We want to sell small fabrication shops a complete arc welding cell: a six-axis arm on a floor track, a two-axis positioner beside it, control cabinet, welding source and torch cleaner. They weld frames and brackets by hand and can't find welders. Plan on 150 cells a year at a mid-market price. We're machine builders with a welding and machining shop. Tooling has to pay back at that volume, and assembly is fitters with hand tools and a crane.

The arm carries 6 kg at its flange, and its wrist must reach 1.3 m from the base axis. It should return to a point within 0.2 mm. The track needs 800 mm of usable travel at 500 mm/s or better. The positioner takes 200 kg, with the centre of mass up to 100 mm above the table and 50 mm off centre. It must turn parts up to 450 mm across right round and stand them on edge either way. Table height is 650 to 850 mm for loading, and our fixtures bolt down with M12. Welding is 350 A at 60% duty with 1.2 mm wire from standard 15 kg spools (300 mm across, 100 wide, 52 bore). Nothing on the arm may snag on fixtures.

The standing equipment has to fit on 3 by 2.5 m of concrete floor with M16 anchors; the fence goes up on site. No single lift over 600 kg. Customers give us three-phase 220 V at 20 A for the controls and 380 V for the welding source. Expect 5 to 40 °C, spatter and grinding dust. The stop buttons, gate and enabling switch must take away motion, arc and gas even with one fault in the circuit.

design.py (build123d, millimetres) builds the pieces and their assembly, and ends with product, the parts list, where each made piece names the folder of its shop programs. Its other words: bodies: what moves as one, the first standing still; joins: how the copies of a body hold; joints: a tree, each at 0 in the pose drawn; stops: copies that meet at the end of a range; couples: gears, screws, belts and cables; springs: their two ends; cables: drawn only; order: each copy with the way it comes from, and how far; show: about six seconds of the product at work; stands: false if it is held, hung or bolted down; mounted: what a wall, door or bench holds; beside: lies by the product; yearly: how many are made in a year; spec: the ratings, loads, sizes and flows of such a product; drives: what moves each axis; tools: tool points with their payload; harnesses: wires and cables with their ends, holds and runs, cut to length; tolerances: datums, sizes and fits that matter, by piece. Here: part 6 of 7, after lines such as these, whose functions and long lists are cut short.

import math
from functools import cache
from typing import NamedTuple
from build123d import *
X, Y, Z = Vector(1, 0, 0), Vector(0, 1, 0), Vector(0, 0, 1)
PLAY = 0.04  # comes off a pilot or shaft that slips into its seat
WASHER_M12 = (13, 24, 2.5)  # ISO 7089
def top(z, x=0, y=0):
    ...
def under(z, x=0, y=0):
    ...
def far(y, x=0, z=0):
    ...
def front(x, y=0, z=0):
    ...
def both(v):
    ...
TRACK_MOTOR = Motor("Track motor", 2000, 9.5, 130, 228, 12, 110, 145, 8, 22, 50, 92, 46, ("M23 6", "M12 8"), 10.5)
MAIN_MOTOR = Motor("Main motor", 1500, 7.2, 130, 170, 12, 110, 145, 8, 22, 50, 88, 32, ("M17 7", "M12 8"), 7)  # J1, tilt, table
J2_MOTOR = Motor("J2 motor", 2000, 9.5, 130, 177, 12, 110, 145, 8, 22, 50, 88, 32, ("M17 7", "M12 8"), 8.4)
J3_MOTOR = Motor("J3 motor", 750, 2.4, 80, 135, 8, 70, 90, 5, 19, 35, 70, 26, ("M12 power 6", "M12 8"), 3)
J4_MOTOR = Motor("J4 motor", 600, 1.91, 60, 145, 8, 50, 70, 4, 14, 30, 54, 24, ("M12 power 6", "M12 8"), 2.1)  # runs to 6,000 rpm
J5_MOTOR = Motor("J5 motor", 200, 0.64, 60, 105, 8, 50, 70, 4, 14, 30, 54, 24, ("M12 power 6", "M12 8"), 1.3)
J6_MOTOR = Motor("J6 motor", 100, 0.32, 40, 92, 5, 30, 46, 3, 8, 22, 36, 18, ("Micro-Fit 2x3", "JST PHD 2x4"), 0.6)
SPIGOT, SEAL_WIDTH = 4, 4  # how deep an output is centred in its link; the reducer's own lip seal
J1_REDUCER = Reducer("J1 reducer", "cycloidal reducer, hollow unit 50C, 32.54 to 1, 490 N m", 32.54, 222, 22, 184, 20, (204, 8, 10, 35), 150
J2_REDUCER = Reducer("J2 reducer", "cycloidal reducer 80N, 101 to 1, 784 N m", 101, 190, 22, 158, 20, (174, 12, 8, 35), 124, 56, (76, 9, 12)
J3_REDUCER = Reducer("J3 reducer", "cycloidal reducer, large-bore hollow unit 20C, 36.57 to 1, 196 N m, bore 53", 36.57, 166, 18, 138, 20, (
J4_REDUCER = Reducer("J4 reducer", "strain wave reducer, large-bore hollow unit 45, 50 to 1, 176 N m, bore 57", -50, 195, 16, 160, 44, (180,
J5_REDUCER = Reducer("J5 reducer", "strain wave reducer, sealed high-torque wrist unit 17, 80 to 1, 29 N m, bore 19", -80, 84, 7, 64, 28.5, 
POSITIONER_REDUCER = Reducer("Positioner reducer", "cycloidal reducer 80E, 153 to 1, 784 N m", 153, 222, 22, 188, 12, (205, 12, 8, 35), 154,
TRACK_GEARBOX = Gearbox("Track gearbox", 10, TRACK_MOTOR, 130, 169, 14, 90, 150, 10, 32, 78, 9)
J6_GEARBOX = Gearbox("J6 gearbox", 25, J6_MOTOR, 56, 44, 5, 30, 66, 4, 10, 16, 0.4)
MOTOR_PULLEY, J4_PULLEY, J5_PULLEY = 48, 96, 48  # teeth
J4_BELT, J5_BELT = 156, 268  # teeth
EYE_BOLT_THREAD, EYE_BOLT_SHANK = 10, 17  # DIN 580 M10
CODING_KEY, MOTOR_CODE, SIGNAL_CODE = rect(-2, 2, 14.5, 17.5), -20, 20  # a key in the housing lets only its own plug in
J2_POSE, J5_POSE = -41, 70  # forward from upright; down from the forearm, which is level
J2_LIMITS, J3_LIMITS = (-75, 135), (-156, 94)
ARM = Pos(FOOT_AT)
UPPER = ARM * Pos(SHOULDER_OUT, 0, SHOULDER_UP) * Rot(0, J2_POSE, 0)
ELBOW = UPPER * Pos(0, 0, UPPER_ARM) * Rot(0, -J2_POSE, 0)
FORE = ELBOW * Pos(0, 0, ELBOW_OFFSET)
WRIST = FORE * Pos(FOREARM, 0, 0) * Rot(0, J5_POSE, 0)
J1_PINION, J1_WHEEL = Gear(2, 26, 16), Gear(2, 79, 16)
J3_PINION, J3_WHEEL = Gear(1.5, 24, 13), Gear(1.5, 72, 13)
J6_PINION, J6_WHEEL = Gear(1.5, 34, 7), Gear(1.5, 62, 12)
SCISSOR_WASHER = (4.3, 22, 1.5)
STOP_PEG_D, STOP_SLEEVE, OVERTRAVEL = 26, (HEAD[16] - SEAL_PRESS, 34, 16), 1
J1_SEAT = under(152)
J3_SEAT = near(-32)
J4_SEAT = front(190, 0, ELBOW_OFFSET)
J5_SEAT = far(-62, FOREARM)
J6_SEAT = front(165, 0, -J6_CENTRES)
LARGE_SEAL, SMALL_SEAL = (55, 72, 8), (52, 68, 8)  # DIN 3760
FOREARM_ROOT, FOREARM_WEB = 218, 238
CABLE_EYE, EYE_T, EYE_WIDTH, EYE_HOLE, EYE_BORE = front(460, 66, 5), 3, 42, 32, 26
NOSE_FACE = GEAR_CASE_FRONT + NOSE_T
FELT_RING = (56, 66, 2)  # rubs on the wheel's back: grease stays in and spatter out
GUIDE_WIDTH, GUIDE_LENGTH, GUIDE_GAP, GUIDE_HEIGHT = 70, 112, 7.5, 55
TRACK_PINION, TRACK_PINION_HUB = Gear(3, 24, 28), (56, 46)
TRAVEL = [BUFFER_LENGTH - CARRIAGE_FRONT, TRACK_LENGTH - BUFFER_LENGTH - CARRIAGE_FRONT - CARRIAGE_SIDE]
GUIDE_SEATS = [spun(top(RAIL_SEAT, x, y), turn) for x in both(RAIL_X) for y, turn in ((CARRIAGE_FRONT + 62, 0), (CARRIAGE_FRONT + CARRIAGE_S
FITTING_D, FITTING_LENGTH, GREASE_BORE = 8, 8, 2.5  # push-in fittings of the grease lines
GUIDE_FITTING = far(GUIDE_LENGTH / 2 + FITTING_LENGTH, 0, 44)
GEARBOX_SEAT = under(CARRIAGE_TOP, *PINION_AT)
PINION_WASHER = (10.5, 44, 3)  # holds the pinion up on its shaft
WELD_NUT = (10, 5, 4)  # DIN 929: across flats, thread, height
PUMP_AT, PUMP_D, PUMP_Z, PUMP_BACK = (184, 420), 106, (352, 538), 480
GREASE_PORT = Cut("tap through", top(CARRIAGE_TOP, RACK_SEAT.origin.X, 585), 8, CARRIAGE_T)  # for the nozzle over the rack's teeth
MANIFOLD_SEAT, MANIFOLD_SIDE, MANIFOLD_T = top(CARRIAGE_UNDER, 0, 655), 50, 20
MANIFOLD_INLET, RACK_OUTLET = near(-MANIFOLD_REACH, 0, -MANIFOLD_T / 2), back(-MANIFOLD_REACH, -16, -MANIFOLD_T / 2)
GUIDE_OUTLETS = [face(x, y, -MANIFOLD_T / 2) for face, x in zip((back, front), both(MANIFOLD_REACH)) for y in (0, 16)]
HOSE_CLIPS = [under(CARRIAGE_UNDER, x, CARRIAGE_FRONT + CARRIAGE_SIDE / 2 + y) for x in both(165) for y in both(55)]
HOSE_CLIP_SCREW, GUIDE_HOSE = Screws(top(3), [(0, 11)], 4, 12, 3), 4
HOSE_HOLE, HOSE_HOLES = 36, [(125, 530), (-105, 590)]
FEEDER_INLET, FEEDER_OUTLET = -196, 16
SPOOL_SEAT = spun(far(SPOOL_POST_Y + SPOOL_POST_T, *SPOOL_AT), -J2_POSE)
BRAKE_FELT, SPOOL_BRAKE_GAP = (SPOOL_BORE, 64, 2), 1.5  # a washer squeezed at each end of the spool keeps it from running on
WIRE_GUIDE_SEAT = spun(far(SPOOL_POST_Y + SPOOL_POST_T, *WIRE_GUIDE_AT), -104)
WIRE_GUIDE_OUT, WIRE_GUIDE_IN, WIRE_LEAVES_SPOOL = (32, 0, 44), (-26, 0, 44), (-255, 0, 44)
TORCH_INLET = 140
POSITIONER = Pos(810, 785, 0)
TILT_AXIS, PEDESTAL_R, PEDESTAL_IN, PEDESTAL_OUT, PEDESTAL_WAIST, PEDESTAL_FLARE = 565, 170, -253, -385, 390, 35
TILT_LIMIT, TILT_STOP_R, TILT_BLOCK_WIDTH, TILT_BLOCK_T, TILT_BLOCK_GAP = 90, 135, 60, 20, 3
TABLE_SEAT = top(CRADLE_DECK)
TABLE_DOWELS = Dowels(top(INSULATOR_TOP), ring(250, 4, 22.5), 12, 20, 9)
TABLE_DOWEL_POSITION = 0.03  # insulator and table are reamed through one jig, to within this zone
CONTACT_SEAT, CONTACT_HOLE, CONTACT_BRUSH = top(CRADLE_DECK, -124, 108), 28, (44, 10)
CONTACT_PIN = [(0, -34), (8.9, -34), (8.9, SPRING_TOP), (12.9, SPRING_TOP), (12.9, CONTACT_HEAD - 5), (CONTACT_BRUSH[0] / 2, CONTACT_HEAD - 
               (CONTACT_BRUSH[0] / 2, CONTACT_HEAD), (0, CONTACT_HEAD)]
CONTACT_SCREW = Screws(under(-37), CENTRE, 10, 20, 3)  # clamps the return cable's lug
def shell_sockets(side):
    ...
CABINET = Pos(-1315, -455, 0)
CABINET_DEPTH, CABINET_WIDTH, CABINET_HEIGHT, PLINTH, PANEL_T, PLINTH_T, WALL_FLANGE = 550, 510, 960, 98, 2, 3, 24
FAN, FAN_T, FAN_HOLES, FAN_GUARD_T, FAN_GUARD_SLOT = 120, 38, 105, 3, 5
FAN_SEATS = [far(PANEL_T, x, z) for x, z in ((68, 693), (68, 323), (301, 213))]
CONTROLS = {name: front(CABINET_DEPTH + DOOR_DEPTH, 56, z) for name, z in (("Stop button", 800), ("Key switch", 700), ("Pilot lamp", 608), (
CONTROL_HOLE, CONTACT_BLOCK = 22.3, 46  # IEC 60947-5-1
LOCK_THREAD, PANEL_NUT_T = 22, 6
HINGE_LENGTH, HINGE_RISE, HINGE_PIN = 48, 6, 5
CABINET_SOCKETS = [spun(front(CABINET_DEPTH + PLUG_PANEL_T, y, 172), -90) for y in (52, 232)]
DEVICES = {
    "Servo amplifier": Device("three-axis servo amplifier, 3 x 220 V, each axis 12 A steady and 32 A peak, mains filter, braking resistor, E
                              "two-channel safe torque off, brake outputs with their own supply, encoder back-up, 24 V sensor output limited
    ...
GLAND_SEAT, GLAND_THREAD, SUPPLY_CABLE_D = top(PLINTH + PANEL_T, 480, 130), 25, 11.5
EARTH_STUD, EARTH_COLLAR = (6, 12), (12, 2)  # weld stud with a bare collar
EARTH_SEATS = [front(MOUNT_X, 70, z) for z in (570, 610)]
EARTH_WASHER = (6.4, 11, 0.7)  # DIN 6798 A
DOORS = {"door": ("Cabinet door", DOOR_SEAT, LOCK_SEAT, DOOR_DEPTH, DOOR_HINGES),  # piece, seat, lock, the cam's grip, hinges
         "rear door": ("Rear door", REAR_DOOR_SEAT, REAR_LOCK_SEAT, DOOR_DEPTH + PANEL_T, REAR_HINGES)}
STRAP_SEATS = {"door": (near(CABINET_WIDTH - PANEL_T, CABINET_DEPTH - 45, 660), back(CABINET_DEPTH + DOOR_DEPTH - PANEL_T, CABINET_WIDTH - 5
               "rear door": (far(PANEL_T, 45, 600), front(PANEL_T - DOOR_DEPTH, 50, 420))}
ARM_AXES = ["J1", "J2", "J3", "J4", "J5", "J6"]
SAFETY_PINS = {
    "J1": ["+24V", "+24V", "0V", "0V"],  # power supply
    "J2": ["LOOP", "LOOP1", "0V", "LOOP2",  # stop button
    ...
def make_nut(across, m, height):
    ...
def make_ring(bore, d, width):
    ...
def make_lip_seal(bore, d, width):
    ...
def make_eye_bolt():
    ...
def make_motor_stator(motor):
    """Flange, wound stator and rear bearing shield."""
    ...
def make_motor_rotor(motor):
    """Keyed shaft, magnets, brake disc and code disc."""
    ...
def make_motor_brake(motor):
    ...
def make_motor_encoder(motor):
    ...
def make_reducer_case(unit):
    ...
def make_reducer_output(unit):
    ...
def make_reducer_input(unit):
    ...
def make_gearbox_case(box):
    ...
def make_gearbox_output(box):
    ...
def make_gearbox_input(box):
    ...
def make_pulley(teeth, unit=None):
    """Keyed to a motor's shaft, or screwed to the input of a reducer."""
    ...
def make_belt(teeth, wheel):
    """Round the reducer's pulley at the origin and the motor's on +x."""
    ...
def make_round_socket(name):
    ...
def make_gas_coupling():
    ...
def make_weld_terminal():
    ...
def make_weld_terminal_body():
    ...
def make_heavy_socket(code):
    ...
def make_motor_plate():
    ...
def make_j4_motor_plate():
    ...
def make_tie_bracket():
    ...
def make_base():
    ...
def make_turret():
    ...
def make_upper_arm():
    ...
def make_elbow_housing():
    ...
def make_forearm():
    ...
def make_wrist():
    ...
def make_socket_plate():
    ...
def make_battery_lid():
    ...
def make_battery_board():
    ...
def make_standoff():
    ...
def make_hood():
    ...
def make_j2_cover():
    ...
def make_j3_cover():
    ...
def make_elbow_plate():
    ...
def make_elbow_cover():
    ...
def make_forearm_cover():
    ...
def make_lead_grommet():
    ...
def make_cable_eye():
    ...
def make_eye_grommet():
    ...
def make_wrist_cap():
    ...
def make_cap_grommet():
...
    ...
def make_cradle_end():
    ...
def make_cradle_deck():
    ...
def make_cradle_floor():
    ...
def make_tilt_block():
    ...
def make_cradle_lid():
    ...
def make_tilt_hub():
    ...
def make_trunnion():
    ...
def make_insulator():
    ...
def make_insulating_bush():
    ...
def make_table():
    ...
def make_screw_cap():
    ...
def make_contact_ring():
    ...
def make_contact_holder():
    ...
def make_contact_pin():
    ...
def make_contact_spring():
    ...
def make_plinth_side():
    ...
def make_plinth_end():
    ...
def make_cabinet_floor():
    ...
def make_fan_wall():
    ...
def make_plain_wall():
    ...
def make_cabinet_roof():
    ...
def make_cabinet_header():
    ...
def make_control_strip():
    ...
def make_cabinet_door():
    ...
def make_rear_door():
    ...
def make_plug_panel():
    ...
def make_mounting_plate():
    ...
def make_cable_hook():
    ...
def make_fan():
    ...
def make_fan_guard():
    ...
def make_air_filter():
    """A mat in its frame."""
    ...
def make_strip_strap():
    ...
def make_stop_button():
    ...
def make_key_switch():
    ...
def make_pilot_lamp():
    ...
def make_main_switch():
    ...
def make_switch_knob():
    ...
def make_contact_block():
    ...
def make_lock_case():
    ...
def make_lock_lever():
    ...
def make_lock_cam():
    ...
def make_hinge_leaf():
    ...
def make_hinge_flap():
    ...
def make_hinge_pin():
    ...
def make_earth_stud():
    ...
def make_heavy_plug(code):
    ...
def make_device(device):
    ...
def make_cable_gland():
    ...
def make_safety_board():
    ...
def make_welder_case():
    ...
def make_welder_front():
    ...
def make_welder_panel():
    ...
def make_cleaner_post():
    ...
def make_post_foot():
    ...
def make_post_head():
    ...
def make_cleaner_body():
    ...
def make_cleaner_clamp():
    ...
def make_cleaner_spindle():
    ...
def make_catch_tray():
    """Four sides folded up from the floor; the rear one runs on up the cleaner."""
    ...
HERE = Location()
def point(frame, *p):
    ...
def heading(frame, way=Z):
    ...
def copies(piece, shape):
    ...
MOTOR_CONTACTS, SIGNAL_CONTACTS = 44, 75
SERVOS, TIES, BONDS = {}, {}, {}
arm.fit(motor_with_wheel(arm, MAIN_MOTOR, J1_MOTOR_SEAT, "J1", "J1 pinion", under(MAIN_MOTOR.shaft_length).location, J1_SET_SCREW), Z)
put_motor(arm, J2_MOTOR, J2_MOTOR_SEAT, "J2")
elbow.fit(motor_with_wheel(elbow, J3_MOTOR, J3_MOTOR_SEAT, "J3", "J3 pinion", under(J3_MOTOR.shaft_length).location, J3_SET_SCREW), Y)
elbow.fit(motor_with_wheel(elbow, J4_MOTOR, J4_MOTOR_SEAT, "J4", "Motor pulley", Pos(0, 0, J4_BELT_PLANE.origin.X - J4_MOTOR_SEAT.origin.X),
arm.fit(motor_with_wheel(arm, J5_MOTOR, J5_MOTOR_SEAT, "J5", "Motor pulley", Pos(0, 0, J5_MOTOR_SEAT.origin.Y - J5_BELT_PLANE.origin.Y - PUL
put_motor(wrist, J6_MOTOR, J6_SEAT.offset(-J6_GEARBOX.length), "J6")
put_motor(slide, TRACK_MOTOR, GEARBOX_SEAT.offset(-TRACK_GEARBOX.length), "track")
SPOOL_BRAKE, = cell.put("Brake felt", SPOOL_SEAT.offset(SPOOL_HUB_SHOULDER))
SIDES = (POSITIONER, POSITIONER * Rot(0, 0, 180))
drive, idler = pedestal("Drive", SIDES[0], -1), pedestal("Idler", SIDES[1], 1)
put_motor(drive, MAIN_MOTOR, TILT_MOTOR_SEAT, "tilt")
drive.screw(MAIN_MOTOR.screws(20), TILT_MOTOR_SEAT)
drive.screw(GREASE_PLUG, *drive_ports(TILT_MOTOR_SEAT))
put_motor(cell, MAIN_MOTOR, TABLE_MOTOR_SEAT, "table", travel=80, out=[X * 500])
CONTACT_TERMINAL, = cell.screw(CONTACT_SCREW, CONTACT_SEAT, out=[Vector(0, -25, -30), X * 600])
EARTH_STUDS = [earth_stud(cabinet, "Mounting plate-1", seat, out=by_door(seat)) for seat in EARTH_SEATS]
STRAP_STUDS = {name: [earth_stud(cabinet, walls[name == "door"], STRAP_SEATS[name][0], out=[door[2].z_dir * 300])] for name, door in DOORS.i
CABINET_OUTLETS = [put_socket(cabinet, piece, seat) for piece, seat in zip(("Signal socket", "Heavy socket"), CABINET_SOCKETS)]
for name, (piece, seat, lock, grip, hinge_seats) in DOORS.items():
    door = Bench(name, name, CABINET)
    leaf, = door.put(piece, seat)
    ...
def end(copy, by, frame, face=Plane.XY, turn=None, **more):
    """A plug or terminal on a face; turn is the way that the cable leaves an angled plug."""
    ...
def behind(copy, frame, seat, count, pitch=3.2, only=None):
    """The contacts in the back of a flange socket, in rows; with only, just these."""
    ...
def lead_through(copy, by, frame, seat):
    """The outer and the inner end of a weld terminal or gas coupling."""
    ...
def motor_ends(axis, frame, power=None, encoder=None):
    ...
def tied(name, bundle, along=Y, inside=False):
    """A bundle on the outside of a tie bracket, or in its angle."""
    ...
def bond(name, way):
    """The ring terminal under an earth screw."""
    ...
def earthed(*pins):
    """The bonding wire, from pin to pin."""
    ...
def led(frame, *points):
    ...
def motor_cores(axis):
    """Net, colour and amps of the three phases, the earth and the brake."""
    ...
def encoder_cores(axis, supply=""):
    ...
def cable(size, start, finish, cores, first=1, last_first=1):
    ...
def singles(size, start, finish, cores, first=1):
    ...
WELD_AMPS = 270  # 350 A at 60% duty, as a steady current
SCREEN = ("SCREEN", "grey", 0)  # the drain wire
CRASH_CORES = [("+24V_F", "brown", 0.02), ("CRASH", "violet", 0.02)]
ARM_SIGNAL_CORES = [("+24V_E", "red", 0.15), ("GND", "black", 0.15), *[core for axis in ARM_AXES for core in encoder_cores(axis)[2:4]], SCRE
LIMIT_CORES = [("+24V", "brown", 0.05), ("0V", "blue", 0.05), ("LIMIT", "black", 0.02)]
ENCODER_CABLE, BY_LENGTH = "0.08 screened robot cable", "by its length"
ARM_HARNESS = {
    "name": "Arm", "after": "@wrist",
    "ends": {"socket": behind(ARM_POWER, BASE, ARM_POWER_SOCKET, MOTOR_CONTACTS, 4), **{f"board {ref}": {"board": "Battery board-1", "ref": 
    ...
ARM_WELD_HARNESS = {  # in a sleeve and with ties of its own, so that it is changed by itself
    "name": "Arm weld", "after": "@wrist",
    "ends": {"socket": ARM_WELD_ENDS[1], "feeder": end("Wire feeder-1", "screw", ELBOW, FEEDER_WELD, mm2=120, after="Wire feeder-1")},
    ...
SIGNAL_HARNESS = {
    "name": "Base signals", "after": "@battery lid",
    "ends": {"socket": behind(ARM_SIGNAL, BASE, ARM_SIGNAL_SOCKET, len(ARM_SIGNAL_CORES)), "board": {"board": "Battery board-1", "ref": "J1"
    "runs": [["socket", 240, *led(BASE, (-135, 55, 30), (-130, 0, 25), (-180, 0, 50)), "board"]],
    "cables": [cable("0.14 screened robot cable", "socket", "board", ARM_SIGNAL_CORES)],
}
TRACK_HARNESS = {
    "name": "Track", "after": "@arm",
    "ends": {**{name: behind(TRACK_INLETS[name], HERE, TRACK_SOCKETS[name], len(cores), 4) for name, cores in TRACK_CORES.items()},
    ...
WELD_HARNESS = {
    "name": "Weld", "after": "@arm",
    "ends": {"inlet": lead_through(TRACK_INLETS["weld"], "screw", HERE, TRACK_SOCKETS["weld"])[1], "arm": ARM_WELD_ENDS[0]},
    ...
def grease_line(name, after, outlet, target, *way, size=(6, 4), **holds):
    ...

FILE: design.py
GREASE_HARNESSES = [
    grease_line("Grease", "Grease pump-1", MANIFOLD_INLET, end("Grease pump-1", "fitting", Pos(PUMP_AT) * Rot(0, 0, 120), front(9, 0, 292)),
                315, [50, 572, 212], [*HOSE_HOLES[0], 238], [148, 482, 280]),
    grease_line("Rack grease", "@carriage", RACK_OUTLET, end("Grease nozzle-1", "fitting", GREASE_PORT.face.location, front(20, 0, 9)), 175, [-78, 615, 215], [*HOSE_HOLES[1], 240]),
]
for k, (outlet, seat, clip, length) in enumerate(zip(GUIDE_OUTLETS, GUIDE_SEATS, HOSE_CLIPS, (133, 174) * 2), 1):  # pushed into the blocks before the carriage comes down
    GREASE_HARNESSES.append(grease_line(f"Guide grease {k}", "Guide block-4", outlet, end(f"Guide block-{k}", "fitting", seat.location, GUIDE_FITTING), length, "clip", 153,
                                        size=(GUIDE_HOSE, GREASE_BORE), clip={"by": f"Hose clip-{k}", "at": point(clip, 0, 0, MANIFOLD_T / 2), "along": [1, 0, 0], "after": "@carriage"}))


def servo_cables(axis):
    return [cable("1.5 robot cable", "power", f"{axis} power", motor_cores(axis)), cable("0.14 screened robot cable", "signal", f"{axis} encoder", encoder_cores(axis))]


def pedestal_ends(bench, side, leg):
    sockets = {name: behind(copy, side, seat, count) for name, count, copy, seat in zip(("power", "signal"), (7, 6), bench.sockets, shell_sockets(leg))}
    return sockets | {"earth": bond(bench.name, -Y)}


TILT_HARNESS = {
    "name": "Tilt", "after": "@drive pedestal",
    "ends": pedestal_ends(drive, POSITIONER, -1) | motor_ends("tilt", POSITIONER, encoder=(Y - X).normalized()),
    "runs": [["power", 300, *led(POSITIONER, (-50, -335, 290)), "tilt power"], ["signal", 325, *led(POSITIONER, (-90, -322, 340), (-60, -345, 450), (-42, -390, 484)), "tilt encoder"],
             ["power", 320, "earth"]],
    "wires": earthed("power.7", "earth.1"),
    "cables": servo_cables("tilt"),
}
TABLE_HARNESS = {
    "name": "Table", "after": CONTACT_TERMINAL,
    "ends": pedestal_ends(idler, SIDES[1], 1) | motor_ends("table", POSITIONER, -Z, -Z)
    | {"return": lead_through(idler.sockets[2], "screw", SIDES[1], shell_sockets(1)[2])[1],
       "contact": end(CONTACT_TERMINAL, f"ring M{CONTACT_SCREW.m}", POSITIONER * CONTACT_SEAT.location, Plane((0, 0, CONTACT_PIN[0][1]), -Z, -Y), mm2=120)},
    "holds": tied("idler", 22) | tied("cradle", 22),
    "runs": [
        *[[name, length, "idler"] for name, length in (("power", 285), ("signal", 245), ("return", 215))],
        ["power", 245, "earth"],
        ["idler", 430, *led(POSITIONER, (0, 335, 520), (0, 290, TILT_AXIS), (0, 155, TILT_AXIS), (0, 105, 530)), "cradle"],
        ["cradle", 335, *led(POSITIONER, (30, 90, 400), (110, 30, 410)), "table power"],
        ["cradle", 225, *led(POSITIONER, (15, 90, 415), (65, 20, 415)), "table encoder"],
        ["cradle", 475, *led(POSITIONER, (-30, 95, 400), (-110, 30, 430), (-124, 5, 560), (-124, 50, 615)), "contact"],
    ],
    "wires": [["WELD-", "return.1", "contact.1", "120 mm2 silicone black", WELD_AMPS], *earthed("power.7", "earth.1")],
    "cables": servo_cables("table"),
}


def terminal(device, copy, across, up, by="ferrule", **more):
    """On the front of a unit in the cabinet."""
    unit = DEVICES[device]
    return end(f"{device}-{copy}", by, CABINET * unit.seats[copy - 1].location, top(unit.depth, across, up), **{"pitch": 10} | more)


def contacts(control, up=0):
    return end(f"{control} block-1", "ferrule", CABINET * CONTROLS[control].location, under(-PANEL_T - CONTACT_BLOCK, 0, up), pitch=8)


def board_plug(ref):
    return {"board": "Safety board-1", "ref": ref, "keyed": "by coding pins"}


def earth_ring(stud, seat, way):
    return end(stud, "ring M6", CABINET, Plane(seat.offset(EARTH_COLLAR[1]).origin, seat.z_dir, way))


def signal_outlet(only=None):
    return behind(CABINET_OUTLETS[0], CABINET, CABINET_SOCKETS[0], SIGNAL_CONTACTS, 3.5, only)


def in_cabinet(name, **harness):
    CABINET_HARNESSES.append({"name": name, "after": CABINET_OUTLETS[1], **harness})


def loom(name, size, source, *branches):
    """Cabinet wires, bent by hand. A branch: its end, the first pin at the source, cores, length and way."""
    ends, runs, wires = {"source": source}, [], []
    for k, (target, pin, cores, length, *way) in enumerate(branches, 1):
        ends[f"end {k}"] = target
        runs.append({"via": ["source", length, *led(CABINET, *way), f"end {k}"], "dressed": True, "cover": "ties"})
        wires += singles(size, "source", f"end {k}", cores, pin)
    in_cabinet(name, ends=ends, runs=runs, wires=wires)


def amplifiers(*lengths):
    return [(k, DEVICES[AMPLIFIER].at[k - 1][0], length) for k, length in zip(AMPLIFIER_AXES, lengths)]


def phases(stage, amps=16):
    return [(f"L{k}{stage}", colour, amps) for k, colour in enumerate(("brown", "black", "grey"), 1)]


def board_cores(ref, first, count, amps):
    return first, [(net, "white" if net == "0V" else "blue", amps) for net in SAFETY_PINS[ref][first - 1:first - 1 + count]]


def output_cores(axes):
    return [core for axis in axes for core in motor_cores(axis) if axis in core[0]] + EARTH + [("0V", "blue", 1.8)]


def input_cores(axes):
    lines = [core for axis in axes for core in encoder_cores(axis)[2:4]]
    if "track" in axes:
        return [("+5V", "red", 0.3), ("GND", "black", 0.3), *lines, *encoder_cores("track")[4:], *LIMIT_CORES]
    return [*ARM_SIGNAL_CORES[:2], *lines, SCREEN]


CABINET_HARNESSES = []
EARTH, CONTROL_SUPPLY = [("PE", "green-yellow", 0)], [("+24V", "blue", 1), ("0V", "white", 1)]
PENDANT_CORES = [("+24V_F", "red", 0.4), ("0V", "black", 0.4), *[(net, colour, 0.02) for net, colour in (("TX+", "orange"), ("TX-", "white"), ("RX+", "green"), ("RX-", "grey"))]]
WELDER_CORES = [("CAN_H", "white", 0.02), ("CAN_L", "blue", 0.02)]
CLEANER_CORES = [("+24V_S", "red", 0.1), ("0V", "black", 0.4), ("REAM", "white", 0.2), ("CUT", "yellow", 0.2), ("CLEANED", "green", 0.02)]
AMPLIFIER, AMPLIFIER_AXES = "Servo amplifier", {1: ARM_AXES[:3], 3: ARM_AXES[3:], 2: ["track", "tilt", "table"]}  # by copy, from the near wall on
EARTH_RINGS = [earth_ring(stud, seat, way) for stud, seat, way in zip(EARTH_STUDS, EARTH_SEATS, (Y, Z))]

in_cabinet("Supply",
           ends={"mains": {"by": "open", "at": point(CABINET * GLAND_SEAT.location, 0, 0, -60), "out": [0, 0, 1]}, "switch": contacts("Main switch", -12)},
           holds={"gland": {"by": "Cable gland-1", "at": point(CABINET * GLAND_SEAT.location, 0, 0, 10), "along": [0, 0, 1]}},
           runs=[["mains", 70, "gland", 460, *led(CABINET, (455, 110, 300), (445, 65, 450)), "switch"]],
           cables=[cable("4 cable", "mains", "switch", phases("") + EARTH) | {"d": SUPPLY_CABLE_D}])
loom("Switch", "4 mm2", contacts("Main switch", 12),
     (terminal("Breaker", 1, 0, 30), 1, phases("_S"), 670, (440, 56, 512), (440, 56, 860), (300, 150, 860)),
     (EARTH_RINGS[1], 4, EARTH, 470, (460, 56, 500), (380, 56, 640), (170, 70, 640)))
loom("Breaker", "4 mm2", terminal("Breaker", 1, 0, -30),
     (terminal("Contactor", 1, 0, -30), 1, phases("_F", 14), 155, (275, 150, 800), (275, 220, 800)),
     (terminal("Power supply", 1, 0, -50), 1, phases("_F", 2)[:2], 435, (300, 150, 770), (340, 170, 770), (340, 410, 765)))
loom("Contactors", "4 mm2", terminal("Contactor", 1, 0, 30),
     (terminal("Contactor", 2, 0, 30), 1, phases("_K", 14), 138, (275, 220, 860), (275, 290, 860)))
loom("Drive supply", "4 mm2", terminal("Contactor", 2, 0, -30, mm2=16),
     *[(terminal(AMPLIFIER, k, 0, 95), 1, phases("_D", 4.7), length, (320, 290, 800), (320, 290, 600), (375, y, 560), (375, y, 495))
       for k, y, length in amplifiers(540, 450, 495)])
loom("Earth", "4 mm2", EARTH_RINGS[0],
     *[(terminal(AMPLIFIER, k, -40, 95), 1, EARTH, length, (160, 110, 570), (300, y - 40, 530), (355, y - 40, 525), (355, y - 40, 495))
       for k, y, length in amplifiers(275, 315, 410)],
     (terminal("Power supply", 1, 30, -50), 1, EARTH, 775, (160, 110, 570), (160, 490, 570), (160, 490, 740), (300, 470, 740), (300, 440, 765)))
for name, seats in STRAP_SEATS.items():
    in_cabinet(f"Earth of the {name}", runs=[["wall", 220, "door"]], wires=singles("4 mm2 flex", "wall", "door", EARTH),
               ends={side: earth_ring(*ring_at) for side, *ring_at in zip(("wall", "door"), STRAP_STUDS[name], seats, (-Z, Z))})

loom("Control supply", "1.5 mm2", terminal("Power supply", 1, 0, 50, pitch=7),
     (board_plug("J1"), *board_cores("J1", 1, 4, 4.5), 335, (305, 410, 865), (305, 340, 845), (250, 330, 750), (215, 291, 745), (215, 291, 716)),
     *[(terminal(AMPLIFIER, k, 38, 70, "pluggable 3.81 2", keyed=BY_LENGTH), 2 * k + 3, CONTROL_SUPPLY, length,
        (365, 410, 865), (365, 410, 620), (365, y + 38, 600), (365, y + 38, 470)) for k, y, length in amplifiers(715, 590, 515)])
loom("Panel", "0.5 mm2", board_plug("J2"),
     *[(contacts(name, up), *board_cores("J2", pin, 4, 0.05), length, (240, 179, 624), (475, 100, 660), (475, 56, CONTROLS[name].origin.Z + up))
       for name, up, pin, length in (("Stop button", 0, 1, 515), ("Key switch", -10, 5, 420), ("Key switch", 10, 9, 435), ("Pilot lamp", 0, 13, 435))])
loom("Stop loops", "0.5 mm2", board_plug("J7"),
     (signal_outlet(range(54, 67)), *board_cores("J7", 1, 13, 0.05), 880, (250, 256, 624), (470, 110, 570), (490, 20, 555), (490, 20, 230), (495, 44, 172)))
loom("Welder stop", "0.5 mm2", board_plug("J8"),
     (signal_outlet(range(67, 71)), *board_cores("J8", 1, 4, 0.05), 910, (250, 303, 690), (450, 130, 590), (505, 32, 555), (505, 32, 230), (505, 40, 165)))
loom("Coils", "0.5 mm2", board_plug("J3"),
     *[(end(f"Contactor-{k}", "ferrule", CABINET, under(z - DEVICES["Contactor"].height / 2, 205, y), pitch=8), *board_cores("J3", 4 * k - 3, 4, 0.22), length,
        (205, 165, 716), (205, 180, 742), (205, y, 745)) for k, (y, z), length in zip((1, 2), DEVICES["Contactor"].at, (144, 212))])
loom("Drive safety", "0.75 mm2", board_plug("J6"),
     *[(terminal(AMPLIFIER, k, -38, 70, "pluggable 3.81 4", keyed=BY_LENGTH), *board_cores("J6", 4 * k - 3, 4, 1.8), length,
        (345, 254, 716), (345, 254, 620), (395, y - 38, 580), (395, y - 38, 470)) for k, y, length in amplifiers(595, 505, 550)])
loom("Computer", "0.5 mm2", board_plug("J4"),
     (terminal("Motion computer", 1, -55, -35, "pluggable 3.81 5", keyed=BY_LENGTH), *board_cores("J4", 1, 5, 2.1), 220, (298, 293, 624), (298, 345, 635)))
loom("Fans", "0.5 mm2", board_plug("J5"),
     *[(end(f"Fan-{k}", "lead", CABINET * seat.location, far(FAN / 2, 0, FAN_T / 2), pitch=3), *board_cores("J5", 2 * k - 1, 2, 0.3), length,
        (220, 199, 716), (195, 55, 535), (195, 55, 109), (seat.origin.X, 70, 109), (seat.origin.X, 60, seat.origin.Z - 100))
       for k, seat, length in zip((1, 2, 3), FAN_SEATS, (1375, 1005, 880))])
loom("Motor outlet", "2.5 mm2", behind(CABINET_OUTLETS[1], CABINET, CABINET_SOCKETS[1], MOTOR_CONTACTS, 4),
     *[(terminal(AMPLIFIER, k, 0, -90, pitch=6), 14 * k - 13, output_cores(AMPLIFIER_AXES[k]), length, (440, 232, 172), (410, y, 230), (400, y, 310))
       for k, y, length in amplifiers(355, 315, 410)])
in_cabinet("Signal outlet",
           ends={"socket": signal_outlet(), "computer": terminal("Motion computer", 1, 0, -35, "D-sub 9", keyed=BY_LENGTH),
                 "inputs": terminal("Motion computer", 1, 0, 25, "pluggable 3.81 8"),
                 **{f"amplifier {k}": terminal(AMPLIFIER, k, 0, -40, "D-sub 15", keyed=BY_LENGTH) for k in AMPLIFIER_AXES}},
           runs=[["socket", length, *led(CABINET, (460, 75, 205), (480, y - 30, 330)), f"amplifier {k}"] for k, y, length in amplifiers(375, 455, 565)]
           + [["socket", length, *led(CABINET, (460, 75, 205), (490, 300, 420), (420, 395, z)), name] for name, z, length in (("computer", 620, 820), ("inputs", 680, 905))],
           cables=[cable("0.25 screened cable", "socket", f"amplifier {k}", input_cores(axes), 14 * k - 13) for k, axes in AMPLIFIER_AXES.items()]
           + [cable("0.25 screened cable", "socket", "computer", cores, pin, first) for cores, pin, first in ((PENDANT_CORES, 38, 1), (WELDER_CORES, 13, 7))]
           + [cable("0.5 screened cable", "socket", "inputs", [*CRASH_CORES, *CLEANER_CORES, SCREEN], 46)])
bus = terminal("Motion computer", 1, 55, -35, "RJ45")
for k, _, length in amplifiers(120, 120, 285)[::-1]:
    in_cabinet(f"Bus {k}", ends={"out": bus, "in": terminal(AMPLIFIER, k, 22, 35, "RJ45")}, runs=[["out", length, "in"]],
               cables=[{"kind": "Cat6", "d": 5, "from": "out", "to": "in"}])
    bus = terminal(AMPLIFIER, k, -22, 35, "RJ45")
HARNESSES = [ARM_HARNESS, ARM_WELD_HARNESS, SIGNAL_HARNESS, TRACK_HARNESS, WELD_HARNESS, *GREASE_HARNESSES, TILT_HARNESS, TABLE_HARNESS, *CABINET_HARNESSES]

# ---------------------------------------------------------------- axes and drives


def hinge(name, on, moves, frame, way=Z, limits=None, pose=0):
    joint = {"name": name, "type": "hinge", "on": on, "moves": moves, "at": point(frame, 0, 0, 0), "axis": heading(frame, way)}
    return joint | ({"range": [limit - pose for limit in limits]} if limits else {})


def shaft(name, on, frame, seat):
    return hinge(name, on, name, frame * seat.location)


def inside(follows, drive, ratio, unit, copy=1):
    return {"follows": follows, "drive": drive, "ratio": ratio, "between": [f"{unit.name} input-{copy}", f"{unit.name} output-{copy}"], "unit": True}


def meshed(follows, drive, ratio, wheel, driver):
    return {"follows": follows, "drive": drive, "ratio": ratio, "between": [wheel, driver]}


JOINTS = [
    {"name": "track", "type": "slide", "on": "ground", "moves": "carriage", "at": point(GUIDE_SEATS[0], 0, 0, GUIDE_HEIGHT), "axis": [0, 1, 0], "range": TRAVEL},  # buffer to buffer
    hinge("J1", "carriage", "turret", ARM * Pos(J1_SEAT.origin), Z, both(165)),
    hinge("J2", "turret", "upper arm", UPPER, Y, J2_LIMITS, J2_POSE),
    hinge("J3", "upper arm", "elbow", ELBOW, Y, J3_LIMITS, -J2_POSE),
    hinge("J4", "elbow", "forearm", ELBOW * Pos(J4_SEAT.origin), X, both(180)),
    hinge("J5", "forearm", "wrist", WRIST, Y, both(130), J5_POSE),
    hinge("J6", "wrist", "flange", WRIST * Pos(NOSE_FACE, 0, 0), X, both(360)),
    hinge("tilt", "ground", "cradle", POSITIONER * Pos(0, 0, TILT_AXIS), Y, both(TILT_LIMIT)),
    hinge("table", "cradle", "table", POSITIONER * TABLE_SEAT.location, Z, both(360)),
    shaft("spool", "upper arm", UPPER, SPOOL_SEAT) | {"holds_by": [SPOOL_BRAKE, "Wire spool-1"]},
    shaft("track pinion", "carriage", HERE, GEARBOX_SEAT),
    shaft("J1 input", "turret", ARM, J1_SEAT),
    shaft("J3 input", "elbow", ELBOW, J3_SEAT),
    shaft("J4 input", "elbow", ELBOW, J4_SEAT),
    shaft("J5 input", "forearm", FORE, J5_SEAT),
    shaft("J6 pinion", "wrist", WRIST, J6_SEAT),
    *[hinge(name, "ground", name, CABINET * door[4][0].offset(HINGE_RISE).location, Y, (0, 90)) | {"after": {f"{name} lock": 90}, "holds_by": "hand"} for name, door in DOORS.items()],
    *[hinge(f"{name} lock", name, f"{name} lock", CABINET * door[2].location, Z, (0, 90)) | {"holds_by": [f"Lock case-{k}", f"Lock lever-{k}"]} for k, (name, door) in enumerate(DOORS.items(), 1)],
    *[hinge(f"{axis} rotor", body, f"{axis} rotor", seat) for axis, (_, seat, body, _) in SERVOS.items()],
]
COUPLES = [
    meshed("track pinion", "track", -math.degrees(1 / TRACK_PINION.r), "Track pinion-1", "Rack-1"),
    inside("track rotor", "track pinion", TRACK_GEARBOX.ratio, TRACK_GEARBOX),
    inside("J1 input", "J1", J1_REDUCER.ratio, J1_REDUCER),
    meshed("J1 rotor", "J1 input", -J1_WHEEL.teeth / J1_PINION.teeth, "J1 pinion-1", "J1 wheel-1"),
    inside("J2 rotor", "J2", -J2_REDUCER.ratio, J2_REDUCER),
    inside("J3 input", "J3", J3_REDUCER.ratio, J3_REDUCER),
    meshed("J3 rotor", "J3 input", -J3_WHEEL.teeth / J3_PINION.teeth, "J3 pinion-1", "J3 wheel-1"),
    inside("J4 input", "J4", J4_REDUCER.ratio, J4_REDUCER),
    {"follows": "J4 rotor", "drive": "J4 input", "between": ["Motor pulley-1", "J4 pulley-1"], "belt": "J4 belt-1"},
    inside("J5 input", "J5", J5_REDUCER.ratio, J5_REDUCER),
    {"follows": "J5 rotor", "drive": "J5 input", "between": ["Motor pulley-2", "J5 pulley-1"], "belt": "J5 belt-1"},
    meshed("J6 pinion", "J6", -J6_WHEEL.teeth / J6_PINION.teeth, "J6 pinion-1", "J6 wheel-1"),
    inside("J6 rotor", "J6 pinion", J6_GEARBOX.ratio, J6_GEARBOX),
    inside("tilt rotor", "tilt", POSITIONER_REDUCER.ratio, POSITIONER_REDUCER),
    inside("table rotor", "table", POSITIONER_REDUCER.ratio, POSITIONER_REDUCER, 2),
]
# Rated and peak torque at the joint, the least of what motor, belt and reducer give (N on the track), and speed
RATINGS = {"track": (2300, 6000, 600), "J1": (490, 1225, 175), "J2": (765, 1960, 175), "J3": (196, 490, 185), "J4": (85, 130, 330),
           "J5": (29, 56, 360), "J6": (12, 35, 600), "tilt": (784, 1960, 70), "table": (784, 1960, 70)}
WIRE_GUIDE = UPPER * WIRE_GUIDE_SEAT.location
CONDUIT = [(-484, 215, 685), (-609, 215, 730), (-689, 190, 808), (-691, 140, 921), (-617, 65, 1033)]  # the wire conduit's loop, from the arm's foot; 900 long for all of J3
TORCH_CABLE = [["elbow", point(FORE, FEEDER_OUTLET, 0, 0), [1, 0, 0]], ["forearm", point(FORE, FOREARM_ROOT, 0, 0), [1, 0, 0]],
               ["forearm", point(FORE, 340, 34, 0)], ["forearm", point(FORE, *CABLE_EYE.origin), [1, 0, 0]], ["forearm", point(FORE, 600, 68, 12)],
               ["wrist", point(WRIST, 22, 40, -4)], ["wrist", point(WRIST, TORCH_INLET, 0, 0), heading(WRIST, X)]]
# Rails:
#   3 x 220 V, 20 A: supply cable, main switch, breaker, two contactors in series, three three-axis amplifiers.
#   24 V, 20 A: 3 A to each amplifier's logic, and 11 A to the safety board. There an 8 A fuse and the relays feed the nine brakes (5.4 A),
#     three on each 2.5 A fuse, and a 5 A fuse computer, pendant, fans, contactors, stop loops and, by the relays and 1 A, the torch cleaner.
#     The computer limits what it passes on to the thin cores of pendant and collision loop to 1 A.
#   5 V, 0.1 A an encoder: in the arm from a 1 A converter on the battery board, which amplifier 1 feeds with 24 V; track, tilt and table from
#     amplifier 2. The battery board's 3.3 V keeps the arm's turn counts, amplifier 2's cell those of its own axes.
#   Weld current, 350 A at 60%: from the welder by the harnesses Weld and Arm weld to feeder and torch; back from table, ring and brush by Table.
#   Earth: the main switch's unswitched fourth terminal, two studs on the welded cabinet, a strap to each door, a core to each motor, and bonding wires
#     to track bed, base, upper arm and both pedestals. The encoder cables' screens run through to the amplifiers.
# Motors, brakes and encoders: J1 to J3 on amplifier 1 and J4 to J6 on amplifier 3, by the harnesses Track and Arm; track, tilt and table
#   on amplifier 2, by the harnesses of those names. The largest take 8.7 A steadily and 23 A for a second at their peak.
# The limit sensor reaches amplifier 2 by Track. The welder drives the feeder's motor and gas valve by the track's feeder socket, Track and Arm.
# The feeder's encoder, with 12 V from the welder, and the torch's collision switch have a screened cable and a socket of their own on the arm.
# The collision loop, which the welder passes on, and the torch cleaner's valves and switch reach the computer by the signal outlet.
# Two stop loops of opposite polarity pass the stop buttons of cabinet and pendant, and the key switch then leads them through the fence gate
#   (automatic) or the pendant's enabling switch (teach). Each holds a force-guided relay in. Opening either takes away a contactor, a channel of
#   safe torque off and the brakes' supply, so that their springs close them. The relays pull in again only when the reset button or the pendant's
#   servo-on key is let go, and only if all relays and both contactors have dropped. Two more force-guided relays follow them: they open both
#   channels of the welder's safety input (arc, wire feed, gas), and take the supply from the computer's outputs and the torch cleaner.
# The fence, and the cables and hoses on the floor between the units' sockets, are put up on site and are left off
CABLES = [  # the bare welding wire off the spool, its conduit to the feeder, and the torch's own cable (wire, current, gas, collision switch) through the wrist
    {"d": 1.2, "finish": "copper", "through": [["upper arm", point(WIRE_GUIDE, *p), heading(WIRE_GUIDE, X)] for p in (WIRE_LEAVES_SPOOL, WIRE_GUIDE_IN)]},
    {"d": 14, "finish": "black rubber", "through": [
        ["upper arm", point(WIRE_GUIDE, *WIRE_GUIDE_OUT), heading(WIRE_GUIDE, X)],
        *[[body, point(ARM, *p)] for body, p in zip(["upper arm"] * 3 + ["elbow"] * 2, CONDUIT)],
        ["elbow", point(FORE, FEEDER_INLET, 0, 0), [1, 0, 0]]]},
    {"d": 22, "finish": "black rubber", "through": TORCH_CABLE},
]


TOLERANCES = {piece: {"features": [{"at": point(TABLE_DOWELS.face, x, y, z), "d": TABLE_DOWELS.d, "size": "H7", "position": TABLE_DOWEL_POSITION} for x, y in TABLE_DOWELS.points]}
              for piece, z in zip(("Insulator", "Table"), both(TABLE_DOWELS.out / 2))}


def pose(seconds, track, *angles, **positioner):
    return {"move": {"track": track, **dict(zip(ARM_AXES, angles)), **positioner}, "seconds": seconds}


OVER_CLEANER = (100, -137, 2, -22, 0, 9, 0)
SHOW = [
    pose(0.7, -150, -16, -9, 12, 21, -21, 11),
    pose(0.75, 0, 0, -9, 10, 0, -19, 0) | {"steady": True},
    pose(0.75, 150, 15, -9, 12, -21, -21, -11) | {"steady": True},
    pose(0.6, 0, 0, 0, -8, 0, -15, 0, tilt=25),
    pose(0.3, 0, 0, 18, -9, 0, -14, 0),
    {"move": {"table": 360}, "seconds": 1.5, "steady": True},
    pose(0.4, 0, 0, 2, -22, 0, 9, 90),
    pose(1.0, *OVER_CLEANER, tilt=0),
    pose(0.4, 100, -137, -7, -2, 0, -3, 0),
    pose(0.3, *OVER_CLEANER),
    pose(0.9, 0, 0, 2, -22, 0, 9, 0, table=0),
    pose(0.4, 0, 0, 0, 0, 0, 0, 0),
]

if __name__ == "__main__":
    assembly = Compound(children=[
        *copies("Base", make_base()),  # Base
        *copies("J1 tube", make_j1_tube()),  # J1 tube
        *copies("J1 liner", make_j1_liner()),  # J1 liner
        *copies("Tie bracket", make_tie_bracket()),  # Tie bracket
        *copies("Socket plate", make_socket_plate()),  # Socket plate
        *copies("Heavy socket", make_heavy_socket(MOTOR_CODE)),  # Heavy socket
        *copies("Round socket", make_round_socket("Round socket")),  # Round socket
        *copies("Motor socket", make_round_socket("Motor socket")),  # Motor socket
        *copies("Encoder socket", make_round_socket("Encoder socket")),  # Encoder socket
        *copies("Feeder socket", make_round_socket("Feeder socket")),  # Feeder socket
        *copies("Sensor socket", make_round_socket("Sensor socket")),  # Sensor socket
        *copies("Weld terminal", make_weld_terminal()),  # Weld terminal
        *copies("Weld terminal body", make_weld_terminal_body()),  # Weld terminal body
        *copies("Gas coupling", make_gas_coupling()),  # Gas coupling
        *copies("Battery lid", make_battery_lid()),  # Battery lid
        *copies("Standoff", make_standoff()),  # Standoff
        *copies("Battery board", make_battery_board()),  # Battery board
        *copies("Turret", make_turret()),  # Turret
        *copies("Large tube seal", make_lip_seal(*LARGE_SEAL)),  # Large tube seal
        *copies("J1 reducer case", make_reducer_case(J1_REDUCER)),  # J1 reducer case
        *copies("J1 reducer output", make_reducer_output(J1_REDUCER)),  # J1 reducer output
        *copies("J1 reducer input", make_reducer_input(J1_REDUCER)),  # J1 reducer input
        *copies("J1 reducer seal", make_lip_seal(J1_REDUCER.out_d, J1_REDUCER.race[0], SEAL_WIDTH)),  # J1 reducer seal
        *copies("J1 reducer main bearing", make_ring(J1_REDUCER.out_d, *J1_REDUCER.race[:2])),  # J1 reducer main bearing
        *copies("J1 wheel", make_j1_wheel()),  # J1 wheel
        *copies("Main motor stator", make_motor_stator(MAIN_MOTOR)),  # Main motor stator
        *copies("Main motor rotor", make_motor_rotor(MAIN_MOTOR)),  # Main motor rotor
        *copies("Main motor brake", make_motor_brake(MAIN_MOTOR)),  # Main motor brake
        *copies("Main motor encoder", make_motor_encoder(MAIN_MOTOR)),  # Main motor encoder
        *copies("Main motor bearing", make_ring(MAIN_MOTOR.shaft + PLAY, *MAIN_MOTOR.inside[:2])),  # Main motor bearing
        *copies("Main motor seal", make_lip_seal(*MAIN_MOTOR.seal)),  # Main motor seal
        *copies("J1 pinion", make_j1_pinion()),  # J1 pinion
        *copies("Stop sleeve", make_ring(*STOP_SLEEVE)),  # Stop sleeve
        *copies("J2 reducer case", make_reducer_case(J2_REDUCER)),  # J2 reducer case
        *copies("J2 reducer output", make_reducer_output(J2_REDUCER)),  # J2 reducer output
        *copies("J2 reducer input", make_reducer_input(J2_REDUCER)),  # J2 reducer input
        *copies("J2 reducer seal", make_lip_seal(J2_REDUCER.out_d, J2_REDUCER.race[0], SEAL_WIDTH)),  # J2 reducer seal
        *copies("J2 reducer main bearing", make_ring(J2_REDUCER.out_d, *J2_REDUCER.race[:2])),  # J2 reducer main bearing
        *copies("J2 motor stator", make_motor_stator(J2_MOTOR)),  # J2 motor stator
        *copies("J2 motor rotor", make_motor_rotor(J2_MOTOR)),  # J2 motor rotor
        *copies("J2 motor brake", make_motor_brake(J2_MOTOR)),  # J2 motor brake
        *copies("J2 motor encoder", make_motor_encoder(J2_MOTOR)),  # J2 motor encoder
        *copies("J2 motor bearing", make_ring(J2_MOTOR.shaft + PLAY, *J2_MOTOR.inside[:2])),  # J2 motor bearing
        *copies("J2 motor seal", make_lip_seal(*J2_MOTOR.seal)),  # J2 motor seal
        *copies("Upper arm", make_upper_arm()),  # Upper arm
        *copies("J3 tube", make_j3_tube()),  # J3 tube
        *copies("J3 liner", make_j3_liner()),  # J3 liner
        *copies("Washer M12", make_ring(*WASHER_M12)),  # Washer M12
        *copies("Elbow housing", make_elbow_housing()),  # Elbow housing
        *copies("Small tube seal", make_lip_seal(*SMALL_SEAL)),  # Small tube seal
        *copies("J3 reducer case", make_reducer_case(J3_REDUCER)),  # J3 reducer case
        *copies("J3 reducer output", make_reducer_output(J3_REDUCER)),  # J3 reducer output
        *copies("J3 reducer input", make_reducer_input(J3_REDUCER)),  # J3 reducer input
        *copies("J3 reducer seal", make_lip_seal(J3_REDUCER.out_d, J3_REDUCER.race[0], SEAL_WIDTH)),  # J3 reducer seal
        *copies("J3 reducer main bearing", make_ring(J3_REDUCER.out_d, *J3_REDUCER.race[:2])),  # J3 reducer main bearing
        *copies("J3 wheel", make_j3_wheel()),  # J3 wheel
        *copies("J3 motor stator", make_motor_stator(J3_MOTOR)),  # J3 motor stator
        *copies("J3 motor rotor", make_motor_rotor(J3_MOTOR)),  # J3 motor rotor
        *copies("J3 motor brake", make_motor_brake(J3_MOTOR)),  # J3 motor brake
        *copies("J3 motor encoder", make_motor_encoder(J3_MOTOR)),  # J3 motor encoder
        *copies("J3 motor bearing", make_ring(J3_MOTOR.shaft + PLAY, *J3_MOTOR.inside[:2])),  # J3 motor bearing
        *copies("J3 motor seal", make_lip_seal(*J3_MOTOR.seal)),  # J3 motor seal
        *copies("J3 pinion", make_j3_pinion()),  # J3 pinion
        *copies("J4 reducer case", make_reducer_case(J4_REDUCER)),  # J4 reducer case
        *copies("J4 reducer output", make_reducer_output(J4_REDUCER)),  # J4 reducer output
        *copies("J4 reducer input", make_reducer_input(J4_REDUCER)),  # J4 reducer input
        *copies("J4 reducer seal", make_lip_seal(J4_REDUCER.out_d, J4_REDUCER.race[0], SEAL_WIDTH)),  # J4 reducer seal
        *copies("J4 reducer main bearing", make_ring(J4_REDUCER.out_d, *J4_REDUCER.race[:2])),  # J4 reducer main bearing
        *copies("J4 pulley", make_pulley(J4_PULLEY, J4_REDUCER)),  # J4 pulley
        *copies("J4 belt", make_belt(J4_BELT, J4_PULLEY)),  # J4 belt
        *copies("Elbow plate", make_elbow_plate()),  # Elbow plate
        *copies("J4 motor stator", make_motor_stator(J4_MOTOR)),  # J4 motor stator
        *copies("J4 motor rotor", make_motor_rotor(J4_MOTOR)),  # J4 motor rotor
        *copies("J4 motor brake", make_motor_brake(J4_MOTOR)),  # J4 motor brake
        *copies("J4 motor encoder", make_motor_encoder(J4_MOTOR)),  # J4 motor encoder
        *copies("J4 motor bearing", make_ring(J4_MOTOR.shaft + PLAY, *J4_MOTOR.inside[:2])),  # J4 motor bearing
        *copies("Motor plate", make_motor_plate()),  # Motor plate
        *copies("J4 motor plate", make_j4_motor_plate()),  # J4 motor plate
        *copies("Motor pulley", make_pulley(MOTOR_PULLEY)),  # Motor pulley
        *copies("Forearm", make_forearm()),  # Forearm
        *copies("J4 tube", make_j4_tube()),  # J4 tube
        *copies("Cable eye", make_cable_eye()),  # Cable eye
        *copies("Eye grommet", make_eye_grommet()),  # Eye grommet
        *copies("J5 reducer case", make_reducer_case(J5_REDUCER)),  # J5 reducer case
        *copies("J5 reducer output", make_reducer_output(J5_REDUCER)),  # J5 reducer output
        *copies("J5 reducer input", make_reducer_input(J5_REDUCER)),  # J5 reducer input
        *copies("J5 reducer seal", make_lip_seal(J5_REDUCER.out_d, J5_REDUCER.race[0], SEAL_WIDTH)),  # J5 reducer seal
        *copies("J5 reducer main bearing", make_ring(J5_REDUCER.out_d, *J5_REDUCER.race[:2])),  # J5 reducer main bearing
        *copies("J5 pulley", make_pulley(J5_PULLEY, J5_REDUCER)),  # J5 pulley
        *copies("J5 motor stator", make_motor_stator(J5_MOTOR)),  # J5 motor stator
        *copies("J5 motor rotor", make_motor_rotor(J5_MOTOR)),  # J5 motor rotor
        *copies("J5 motor brake", make_motor_brake(J5_MOTOR)),  # J5 motor brake
        *copies("J5 motor encoder", make_motor_encoder(J5_MOTOR)),  # J5 motor encoder
        *copies("J5 motor bearing", make_ring(J5_MOTOR.shaft + PLAY, *J5_MOTOR.inside[:2])),  # J5 motor bearing
        *copies("J5 belt", make_belt(J5_BELT, J5_PULLEY)),  # J5 belt
        *copies("Wrist", make_wrist()),  # Wrist
        *copies("J5 tube", make_j5_tube()),  # J5 tube
        *copies("J6 gearbox case", make_gearbox_case(J6_GEARBOX)),  # J6 gearbox case
        *copies("J6 gearbox output", make_gearbox_output(J6_GEARBOX)),  # J6 gearbox output
        *copies("J6 gearbox input", make_gearbox_input(J6_GEARBOX)),  # J6 gearbox input
        *copies("J6 motor stator", make_motor_stator(J6_MOTOR)),  # J6 motor stator
        *copies("J6 motor rotor", make_motor_rotor(J6_MOTOR)),  # J6 motor rotor
        *copies("J6 motor brake", make_motor_brake(J6_MOTOR)),  # J6 motor brake
        *copies("J6 motor encoder", make_motor_encoder(J6_MOTOR)),  # J6 motor encoder
        *copies("J6 motor bearing", make_ring(J6_MOTOR.shaft + PLAY, *J6_MOTOR.inside[:2])),  # J6 motor bearing
        *copies("J6 pinion", make_j6_pinion()),  # J6 pinion
        *copies("Scissor spring", make_scissor_spring()),  # Scissor spring
        *copies("J6 scissor gear", make_j6_scissor_gear()),  # J6 scissor gear
        *copies("Scissor washer", make_ring(*SCISSOR_WASHER)),  # Scissor washer
        *copies("Felt ring", make_ring(*FELT_RING)),  # Felt ring
        *copies("Wrist nose", make_wrist_nose()),  # Wrist nose
        *copies("J6 bearing outer", make_j6_bearing_outer()),  # J6 bearing outer
        *copies("J6 bearing inner", make_j6_bearing_inner()),  # J6 bearing inner
        *copies("J6 wheel", make_j6_wheel()),  # J6 wheel
        *copies("Tool flange", make_tool_flange()),  # Tool flange
        *copies("Wrist cap", make_wrist_cap()),  # Wrist cap
        *copies("Cap grommet", make_cap_grommet()),  # Cap grommet
        *copies("Lead grommet", make_lead_grommet()),  # Lead grommet
        *copies("Forearm cover", make_forearm_cover()),  # Forearm cover
        *copies("Hood", make_hood()),  # Hood
        *copies("Elbow cover", make_elbow_cover()),  # Elbow cover
        *copies("J2 cover", make_j2_cover()),  # J2 cover
        *copies("J3 cover", make_j3_cover()),  # J3 cover
        *copies("Track cross member", make_track_cross_member()),  # Track cross member
        *copies("Track beam", make_track_beam()),  # Track beam
        *copies("Track foot", make_track_foot()),  # Track foot
        *copies("Track gusset", make_track_gusset()),  # Track gusset
        *copies("End flange", make_end_flange()),  # End flange
        *copies("Right rail plate", make_right_rail_plate()),  # Right rail plate
        *copies("Left rail plate", make_left_rail_plate()),  # Left rail plate
        *copies("Chain floor", make_chain_floor()),  # Chain floor
        *copies("Weld nut", make_nut(*WELD_NUT)),  # Weld nut
        *copies("Track panel", make_track_panel()),  # Track panel
        *copies("Box floor", make_box_floor()),  # Box floor
        *copies("Box wall", make_box_wall()),  # Box wall
        *copies("Box rim", make_box_rim()),  # Box rim
        *copies("Box gasket", make_box_gasket()),  # Box gasket
        *copies("Box lid", make_box_lid()),  # Box lid
        *copies("Cable entry", make_cable_entry()),  # Cable entry
        *copies("Rail", make_rail()),  # Rail
        *copies("Guide block", make_guide_block()),  # Guide block
        *copies("Rack", make_rack()),  # Rack
        *copies("Sensor dog", make_sensor_dog()),  # Sensor dog
        *copies("Chain end", make_chain_end()),  # Chain end
        *copies("Cable chain", make_cable_chain()),  # Cable chain
        *copies("Carriage", make_carriage()),  # Carriage
        *copies("Arm pad", make_arm_pad()),  # Arm pad
        *copies("Track gearbox case", make_gearbox_case(TRACK_GEARBOX)),  # Track gearbox case
        *copies("Track gearbox output", make_gearbox_output(TRACK_GEARBOX)),  # Track gearbox output
        *copies("Track gearbox input", make_gearbox_input(TRACK_GEARBOX)),  # Track gearbox input
        *copies("Track pinion", make_track_pinion()),  # Track pinion
        *copies("Pinion washer", make_ring(*PINION_WASHER)),  # Pinion washer
        *copies("Track motor stator", make_motor_stator(TRACK_MOTOR)),  # Track motor stator
        *copies("Track motor rotor", make_motor_rotor(TRACK_MOTOR)),  # Track motor rotor
        *copies("Track motor brake", make_motor_brake(TRACK_MOTOR)),  # Track motor brake

        *copies("Track motor encoder", make_motor_encoder(TRACK_MOTOR)),  # Track motor encoder
        *copies("Track motor bearing", make_ring(TRACK_MOTOR.shaft + PLAY, *TRACK_MOTOR.inside[:2])),  # Track motor bearing
        *copies("Grease nozzle", make_grease_nozzle()),  # Grease nozzle
        *copies("Grease manifold", make_grease_manifold()),  # Grease manifold
        *copies("Hose clip", make_hose_clip()),  # Hose clip
        *copies("Limit sensor", make_limit_sensor()),  # Limit sensor
        *copies("Chain bracket", make_chain_bracket()),  # Chain bracket
        *copies("Rail cover", make_rail_cover()),  # Rail cover
        *copies("End plate", make_end_plate()),  # End plate
        *copies("Buffer", make_buffer()),  # Buffer
        *copies("Pump bracket", make_pump_bracket()),  # Pump bracket
        *copies("Grease pump", make_grease_pump()),  # Grease pump
        *copies("Feeder tray", make_feeder_tray()),  # Feeder tray
        *copies("Wire feeder", make_wire_feeder()),  # Wire feeder
        *copies("Spool foot", make_spool_foot()),  # Spool foot
        *copies("Spool tube", make_spool_tube()),  # Spool tube
        *copies("Spool post", make_spool_post()),  # Spool post
        *copies("Spool hub", make_spool_hub()),  # Spool hub
        *copies("Wire guide", make_wire_guide()),  # Wire guide
        *copies("Brake felt", make_ring(*BRAKE_FELT)),  # Brake felt
        *copies("Wire spool", make_wire_spool()),  # Wire spool
        *copies("Spool cover", make_spool_cover()),  # Spool cover
        *copies("Spool knob", make_spool_knob()),  # Spool knob
        *copies("Torch mount", make_torch_mount()),  # Torch mount
        *copies("Torch body", make_torch_body()),  # Torch body
        *copies("Torch clamp", make_torch_clamp()),  # Torch clamp
        *copies("Torch neck", make_torch_neck()),  # Torch neck
        *copies("Torch nozzle", make_torch_nozzle()),  # Torch nozzle
        *copies("Frame cross member", make_frame_cross_member()),  # Frame cross member
        *copies("Frame beam", make_frame_beam()),  # Frame beam
        *copies("Frame end cap", make_frame_end_cap()),  # Frame end cap
        *copies("Frame foot", make_frame_foot()),  # Frame foot
        *copies("Frame gusset", make_frame_gusset()),  # Frame gusset
        *copies("Frame pad", make_frame_pad()),  # Frame pad
        *copies("Pedestal foot", make_pedestal_foot()),  # Pedestal foot
        *copies("Drive shell", make_drive_shell()),  # Drive shell
        *copies("Drive head", make_drive_head()),  # Drive head
        *copies("Pedestal apron", make_pedestal_apron()),  # Pedestal apron
        *copies("Pedestal rim", make_pedestal_rim()),  # Pedestal rim
        *copies("Eye bolt", make_eye_bolt()),  # Eye bolt
        *copies("Idler shell", make_idler_shell()),  # Idler shell
        *copies("Idler head", make_idler_head()),  # Idler head
        *copies("Positioner reducer case", make_reducer_case(POSITIONER_REDUCER)),  # Positioner reducer case
        *copies("Positioner reducer output", make_reducer_output(POSITIONER_REDUCER)),  # Positioner reducer output
        *copies("Positioner reducer input", make_reducer_input(POSITIONER_REDUCER)),  # Positioner reducer input
        *copies("Positioner reducer seal", make_lip_seal(POSITIONER_REDUCER.out_d, POSITIONER_REDUCER.race[0], SEAL_WIDTH)),  # Positioner reducer seal
        *copies("Positioner reducer main bearing", make_ring(POSITIONER_REDUCER.out_d, *POSITIONER_REDUCER.race[:2])),  # Positioner reducer main bearing
        *copies("Cradle deck", make_cradle_deck()),  # Cradle deck
        *copies("Cradle cheek", make_cradle_cheek()),  # Cradle cheek
        *copies("Cradle end", make_cradle_end()),  # Cradle end
        *copies("Cradle floor", make_cradle_floor()),  # Cradle floor
        *copies("Tilt block", make_tilt_block()),  # Tilt block
        *copies("Trunnion", make_trunnion()),  # Trunnion
        *copies("Tilt hub", make_tilt_hub()),  # Tilt hub
        *copies("Contact holder", make_contact_holder()),  # Contact holder
        *copies("Idler bearing outer", make_idler_bearing_outer()),  # Idler bearing outer
        *copies("Idler bearing inner", make_idler_bearing_inner()),  # Idler bearing inner
        *copies("Bearing cap", make_bearing_cap()),  # Bearing cap
        *copies("Contact spring", make_contact_spring()),  # Contact spring
        *copies("Contact pin", make_contact_pin()),  # Contact pin
        *copies("Contact brush", make_ring(0, *CONTACT_BRUSH)),  # Contact brush
        *copies("Insulator", make_insulator()),  # Insulator
        *copies("Table", make_table()),  # Table
        *copies("Contact ring", make_contact_ring()),  # Contact ring
        *copies("Insulating bush", make_insulating_bush()),  # Insulating bush
        *copies("Screw cap", make_screw_cap()),  # Screw cap
        *copies("Drive lid", make_drive_lid()),  # Drive lid
        *copies("Cap shell", make_cap_shell()),  # Cap shell
        *copies("Cap end", make_cap_end()),  # Cap end
        *copies("Lower lid", make_lower_lid()),  # Lower lid
        *copies("Cradle lid", make_cradle_lid()),  # Cradle lid
        *copies("Idler lid", make_idler_lid()),  # Idler lid
        *copies("Cabinet floor", make_cabinet_floor()),  # Cabinet floor
        *copies("Plinth side", make_plinth_side()),  # Plinth side
        *copies("Plinth end", make_plinth_end()),  # Plinth end
        *copies("Fan wall", make_fan_wall()),  # Fan wall
        *copies("Plain wall", make_plain_wall()),  # Plain wall
        *copies("Mounting plate", make_mounting_plate()),  # Mounting plate
        *copies("Cabinet roof", make_cabinet_roof()),  # Cabinet roof
        *copies("Cabinet header", make_cabinet_header()),  # Cabinet header
        *copies("Control strip", make_control_strip()),  # Control strip
        *copies("Strip strap", make_strip_strap()),  # Strip strap
        *copies("Plug panel", make_plug_panel()),  # Plug panel
        *copies("Cable hook", make_cable_hook()),  # Cable hook
        *copies("Hinge leaf", make_hinge_leaf()),  # Hinge leaf
        *copies("Earth stud", make_earth_stud()),  # Earth stud
        *copies("Eye nut", make_nut(16, EYE_BOLT_THREAD, 8.4)),  # Eye nut
        *copies("Fan", make_fan()),  # Fan
        *copies("Fan guard", make_fan_guard()),  # Fan guard
        *copies("Air filter", make_air_filter()),  # Air filter
        *copies("Stop button", make_stop_button()),  # Stop button
        *copies("Stop button block", make_contact_block()),  # Stop button block
        *copies("Key switch", make_key_switch()),  # Key switch
        *copies("Key switch block", make_contact_block()),  # Key switch block
        *copies("Pilot lamp", make_pilot_lamp()),  # Pilot lamp
        *copies("Pilot lamp block", make_contact_block()),  # Pilot lamp block
        *copies("Main switch", make_main_switch()),  # Main switch
        *copies("Switch knob", make_switch_knob()),  # Switch knob
        *copies("Main switch block", make_contact_block()),  # Main switch block
        *copies("Cable gland", make_cable_gland()),  # Cable gland
        *copies("Gland nut", make_nut(32, GLAND_THREAD, PANEL_NUT_T)),  # Gland nut
        *copies("Earth washer", make_ring(*EARTH_WASHER)),  # Earth washer
        *copies("Earth nut", make_nut(10, EARTH_STUD[0], 5.2)),  # Earth nut
        *copies("Safety board", make_safety_board()),  # Safety board
        *copies("Servo amplifier", make_device(DEVICES["Servo amplifier"])),  # Servo amplifier
        *copies("Motion computer", make_device(DEVICES["Motion computer"])),  # Motion computer
        *copies("Power supply", make_device(DEVICES["Power supply"])),  # Power supply
        *copies("Breaker", make_device(DEVICES["Breaker"])),  # Breaker
        *copies("Contactor", make_device(DEVICES["Contactor"])),  # Contactor
        *copies("Heavy plug", make_heavy_plug(MOTOR_CODE)),  # Heavy plug
        *copies("Signal socket", make_heavy_socket(SIGNAL_CODE)),  # Signal socket
        *copies("Signal plug", make_heavy_plug(SIGNAL_CODE)),  # Signal plug
        *copies("Cabinet door", make_cabinet_door()),  # Cabinet door
        *copies("Hinge flap", make_hinge_flap()),  # Hinge flap
        *copies("Lock case", make_lock_case()),  # Lock case
        *copies("Lock lever", make_lock_lever()),  # Lock lever
        *copies("Lock nut", make_nut(27, LOCK_THREAD, PANEL_NUT_T)),  # Lock nut
        *copies("Lock cam", make_lock_cam()),  # Lock cam
        *copies("Hinge pin", make_hinge_pin()),  # Hinge pin
        *copies("Rear door", make_rear_door()),  # Rear door
        *copies("Post foot", make_post_foot()),  # Post foot
        *copies("Cleaner post", make_cleaner_post()),  # Cleaner post
        *copies("Post head", make_post_head()),  # Post head
        *copies("Cleaner body", make_cleaner_body()),  # Cleaner body
        *copies("Cleaner clamp", make_cleaner_clamp()),  # Cleaner clamp
        *copies("Cleaner spindle", make_cleaner_spindle()),  # Cleaner spindle
        *copies("Catch tray", make_catch_tray()),  # Catch tray
        *copies("Welder case", make_welder_case()),  # Welder case
        *copies("Welder front", make_welder_front()),  # Welder front
        *copies("Welder panel", make_welder_panel()),  # Welder panel
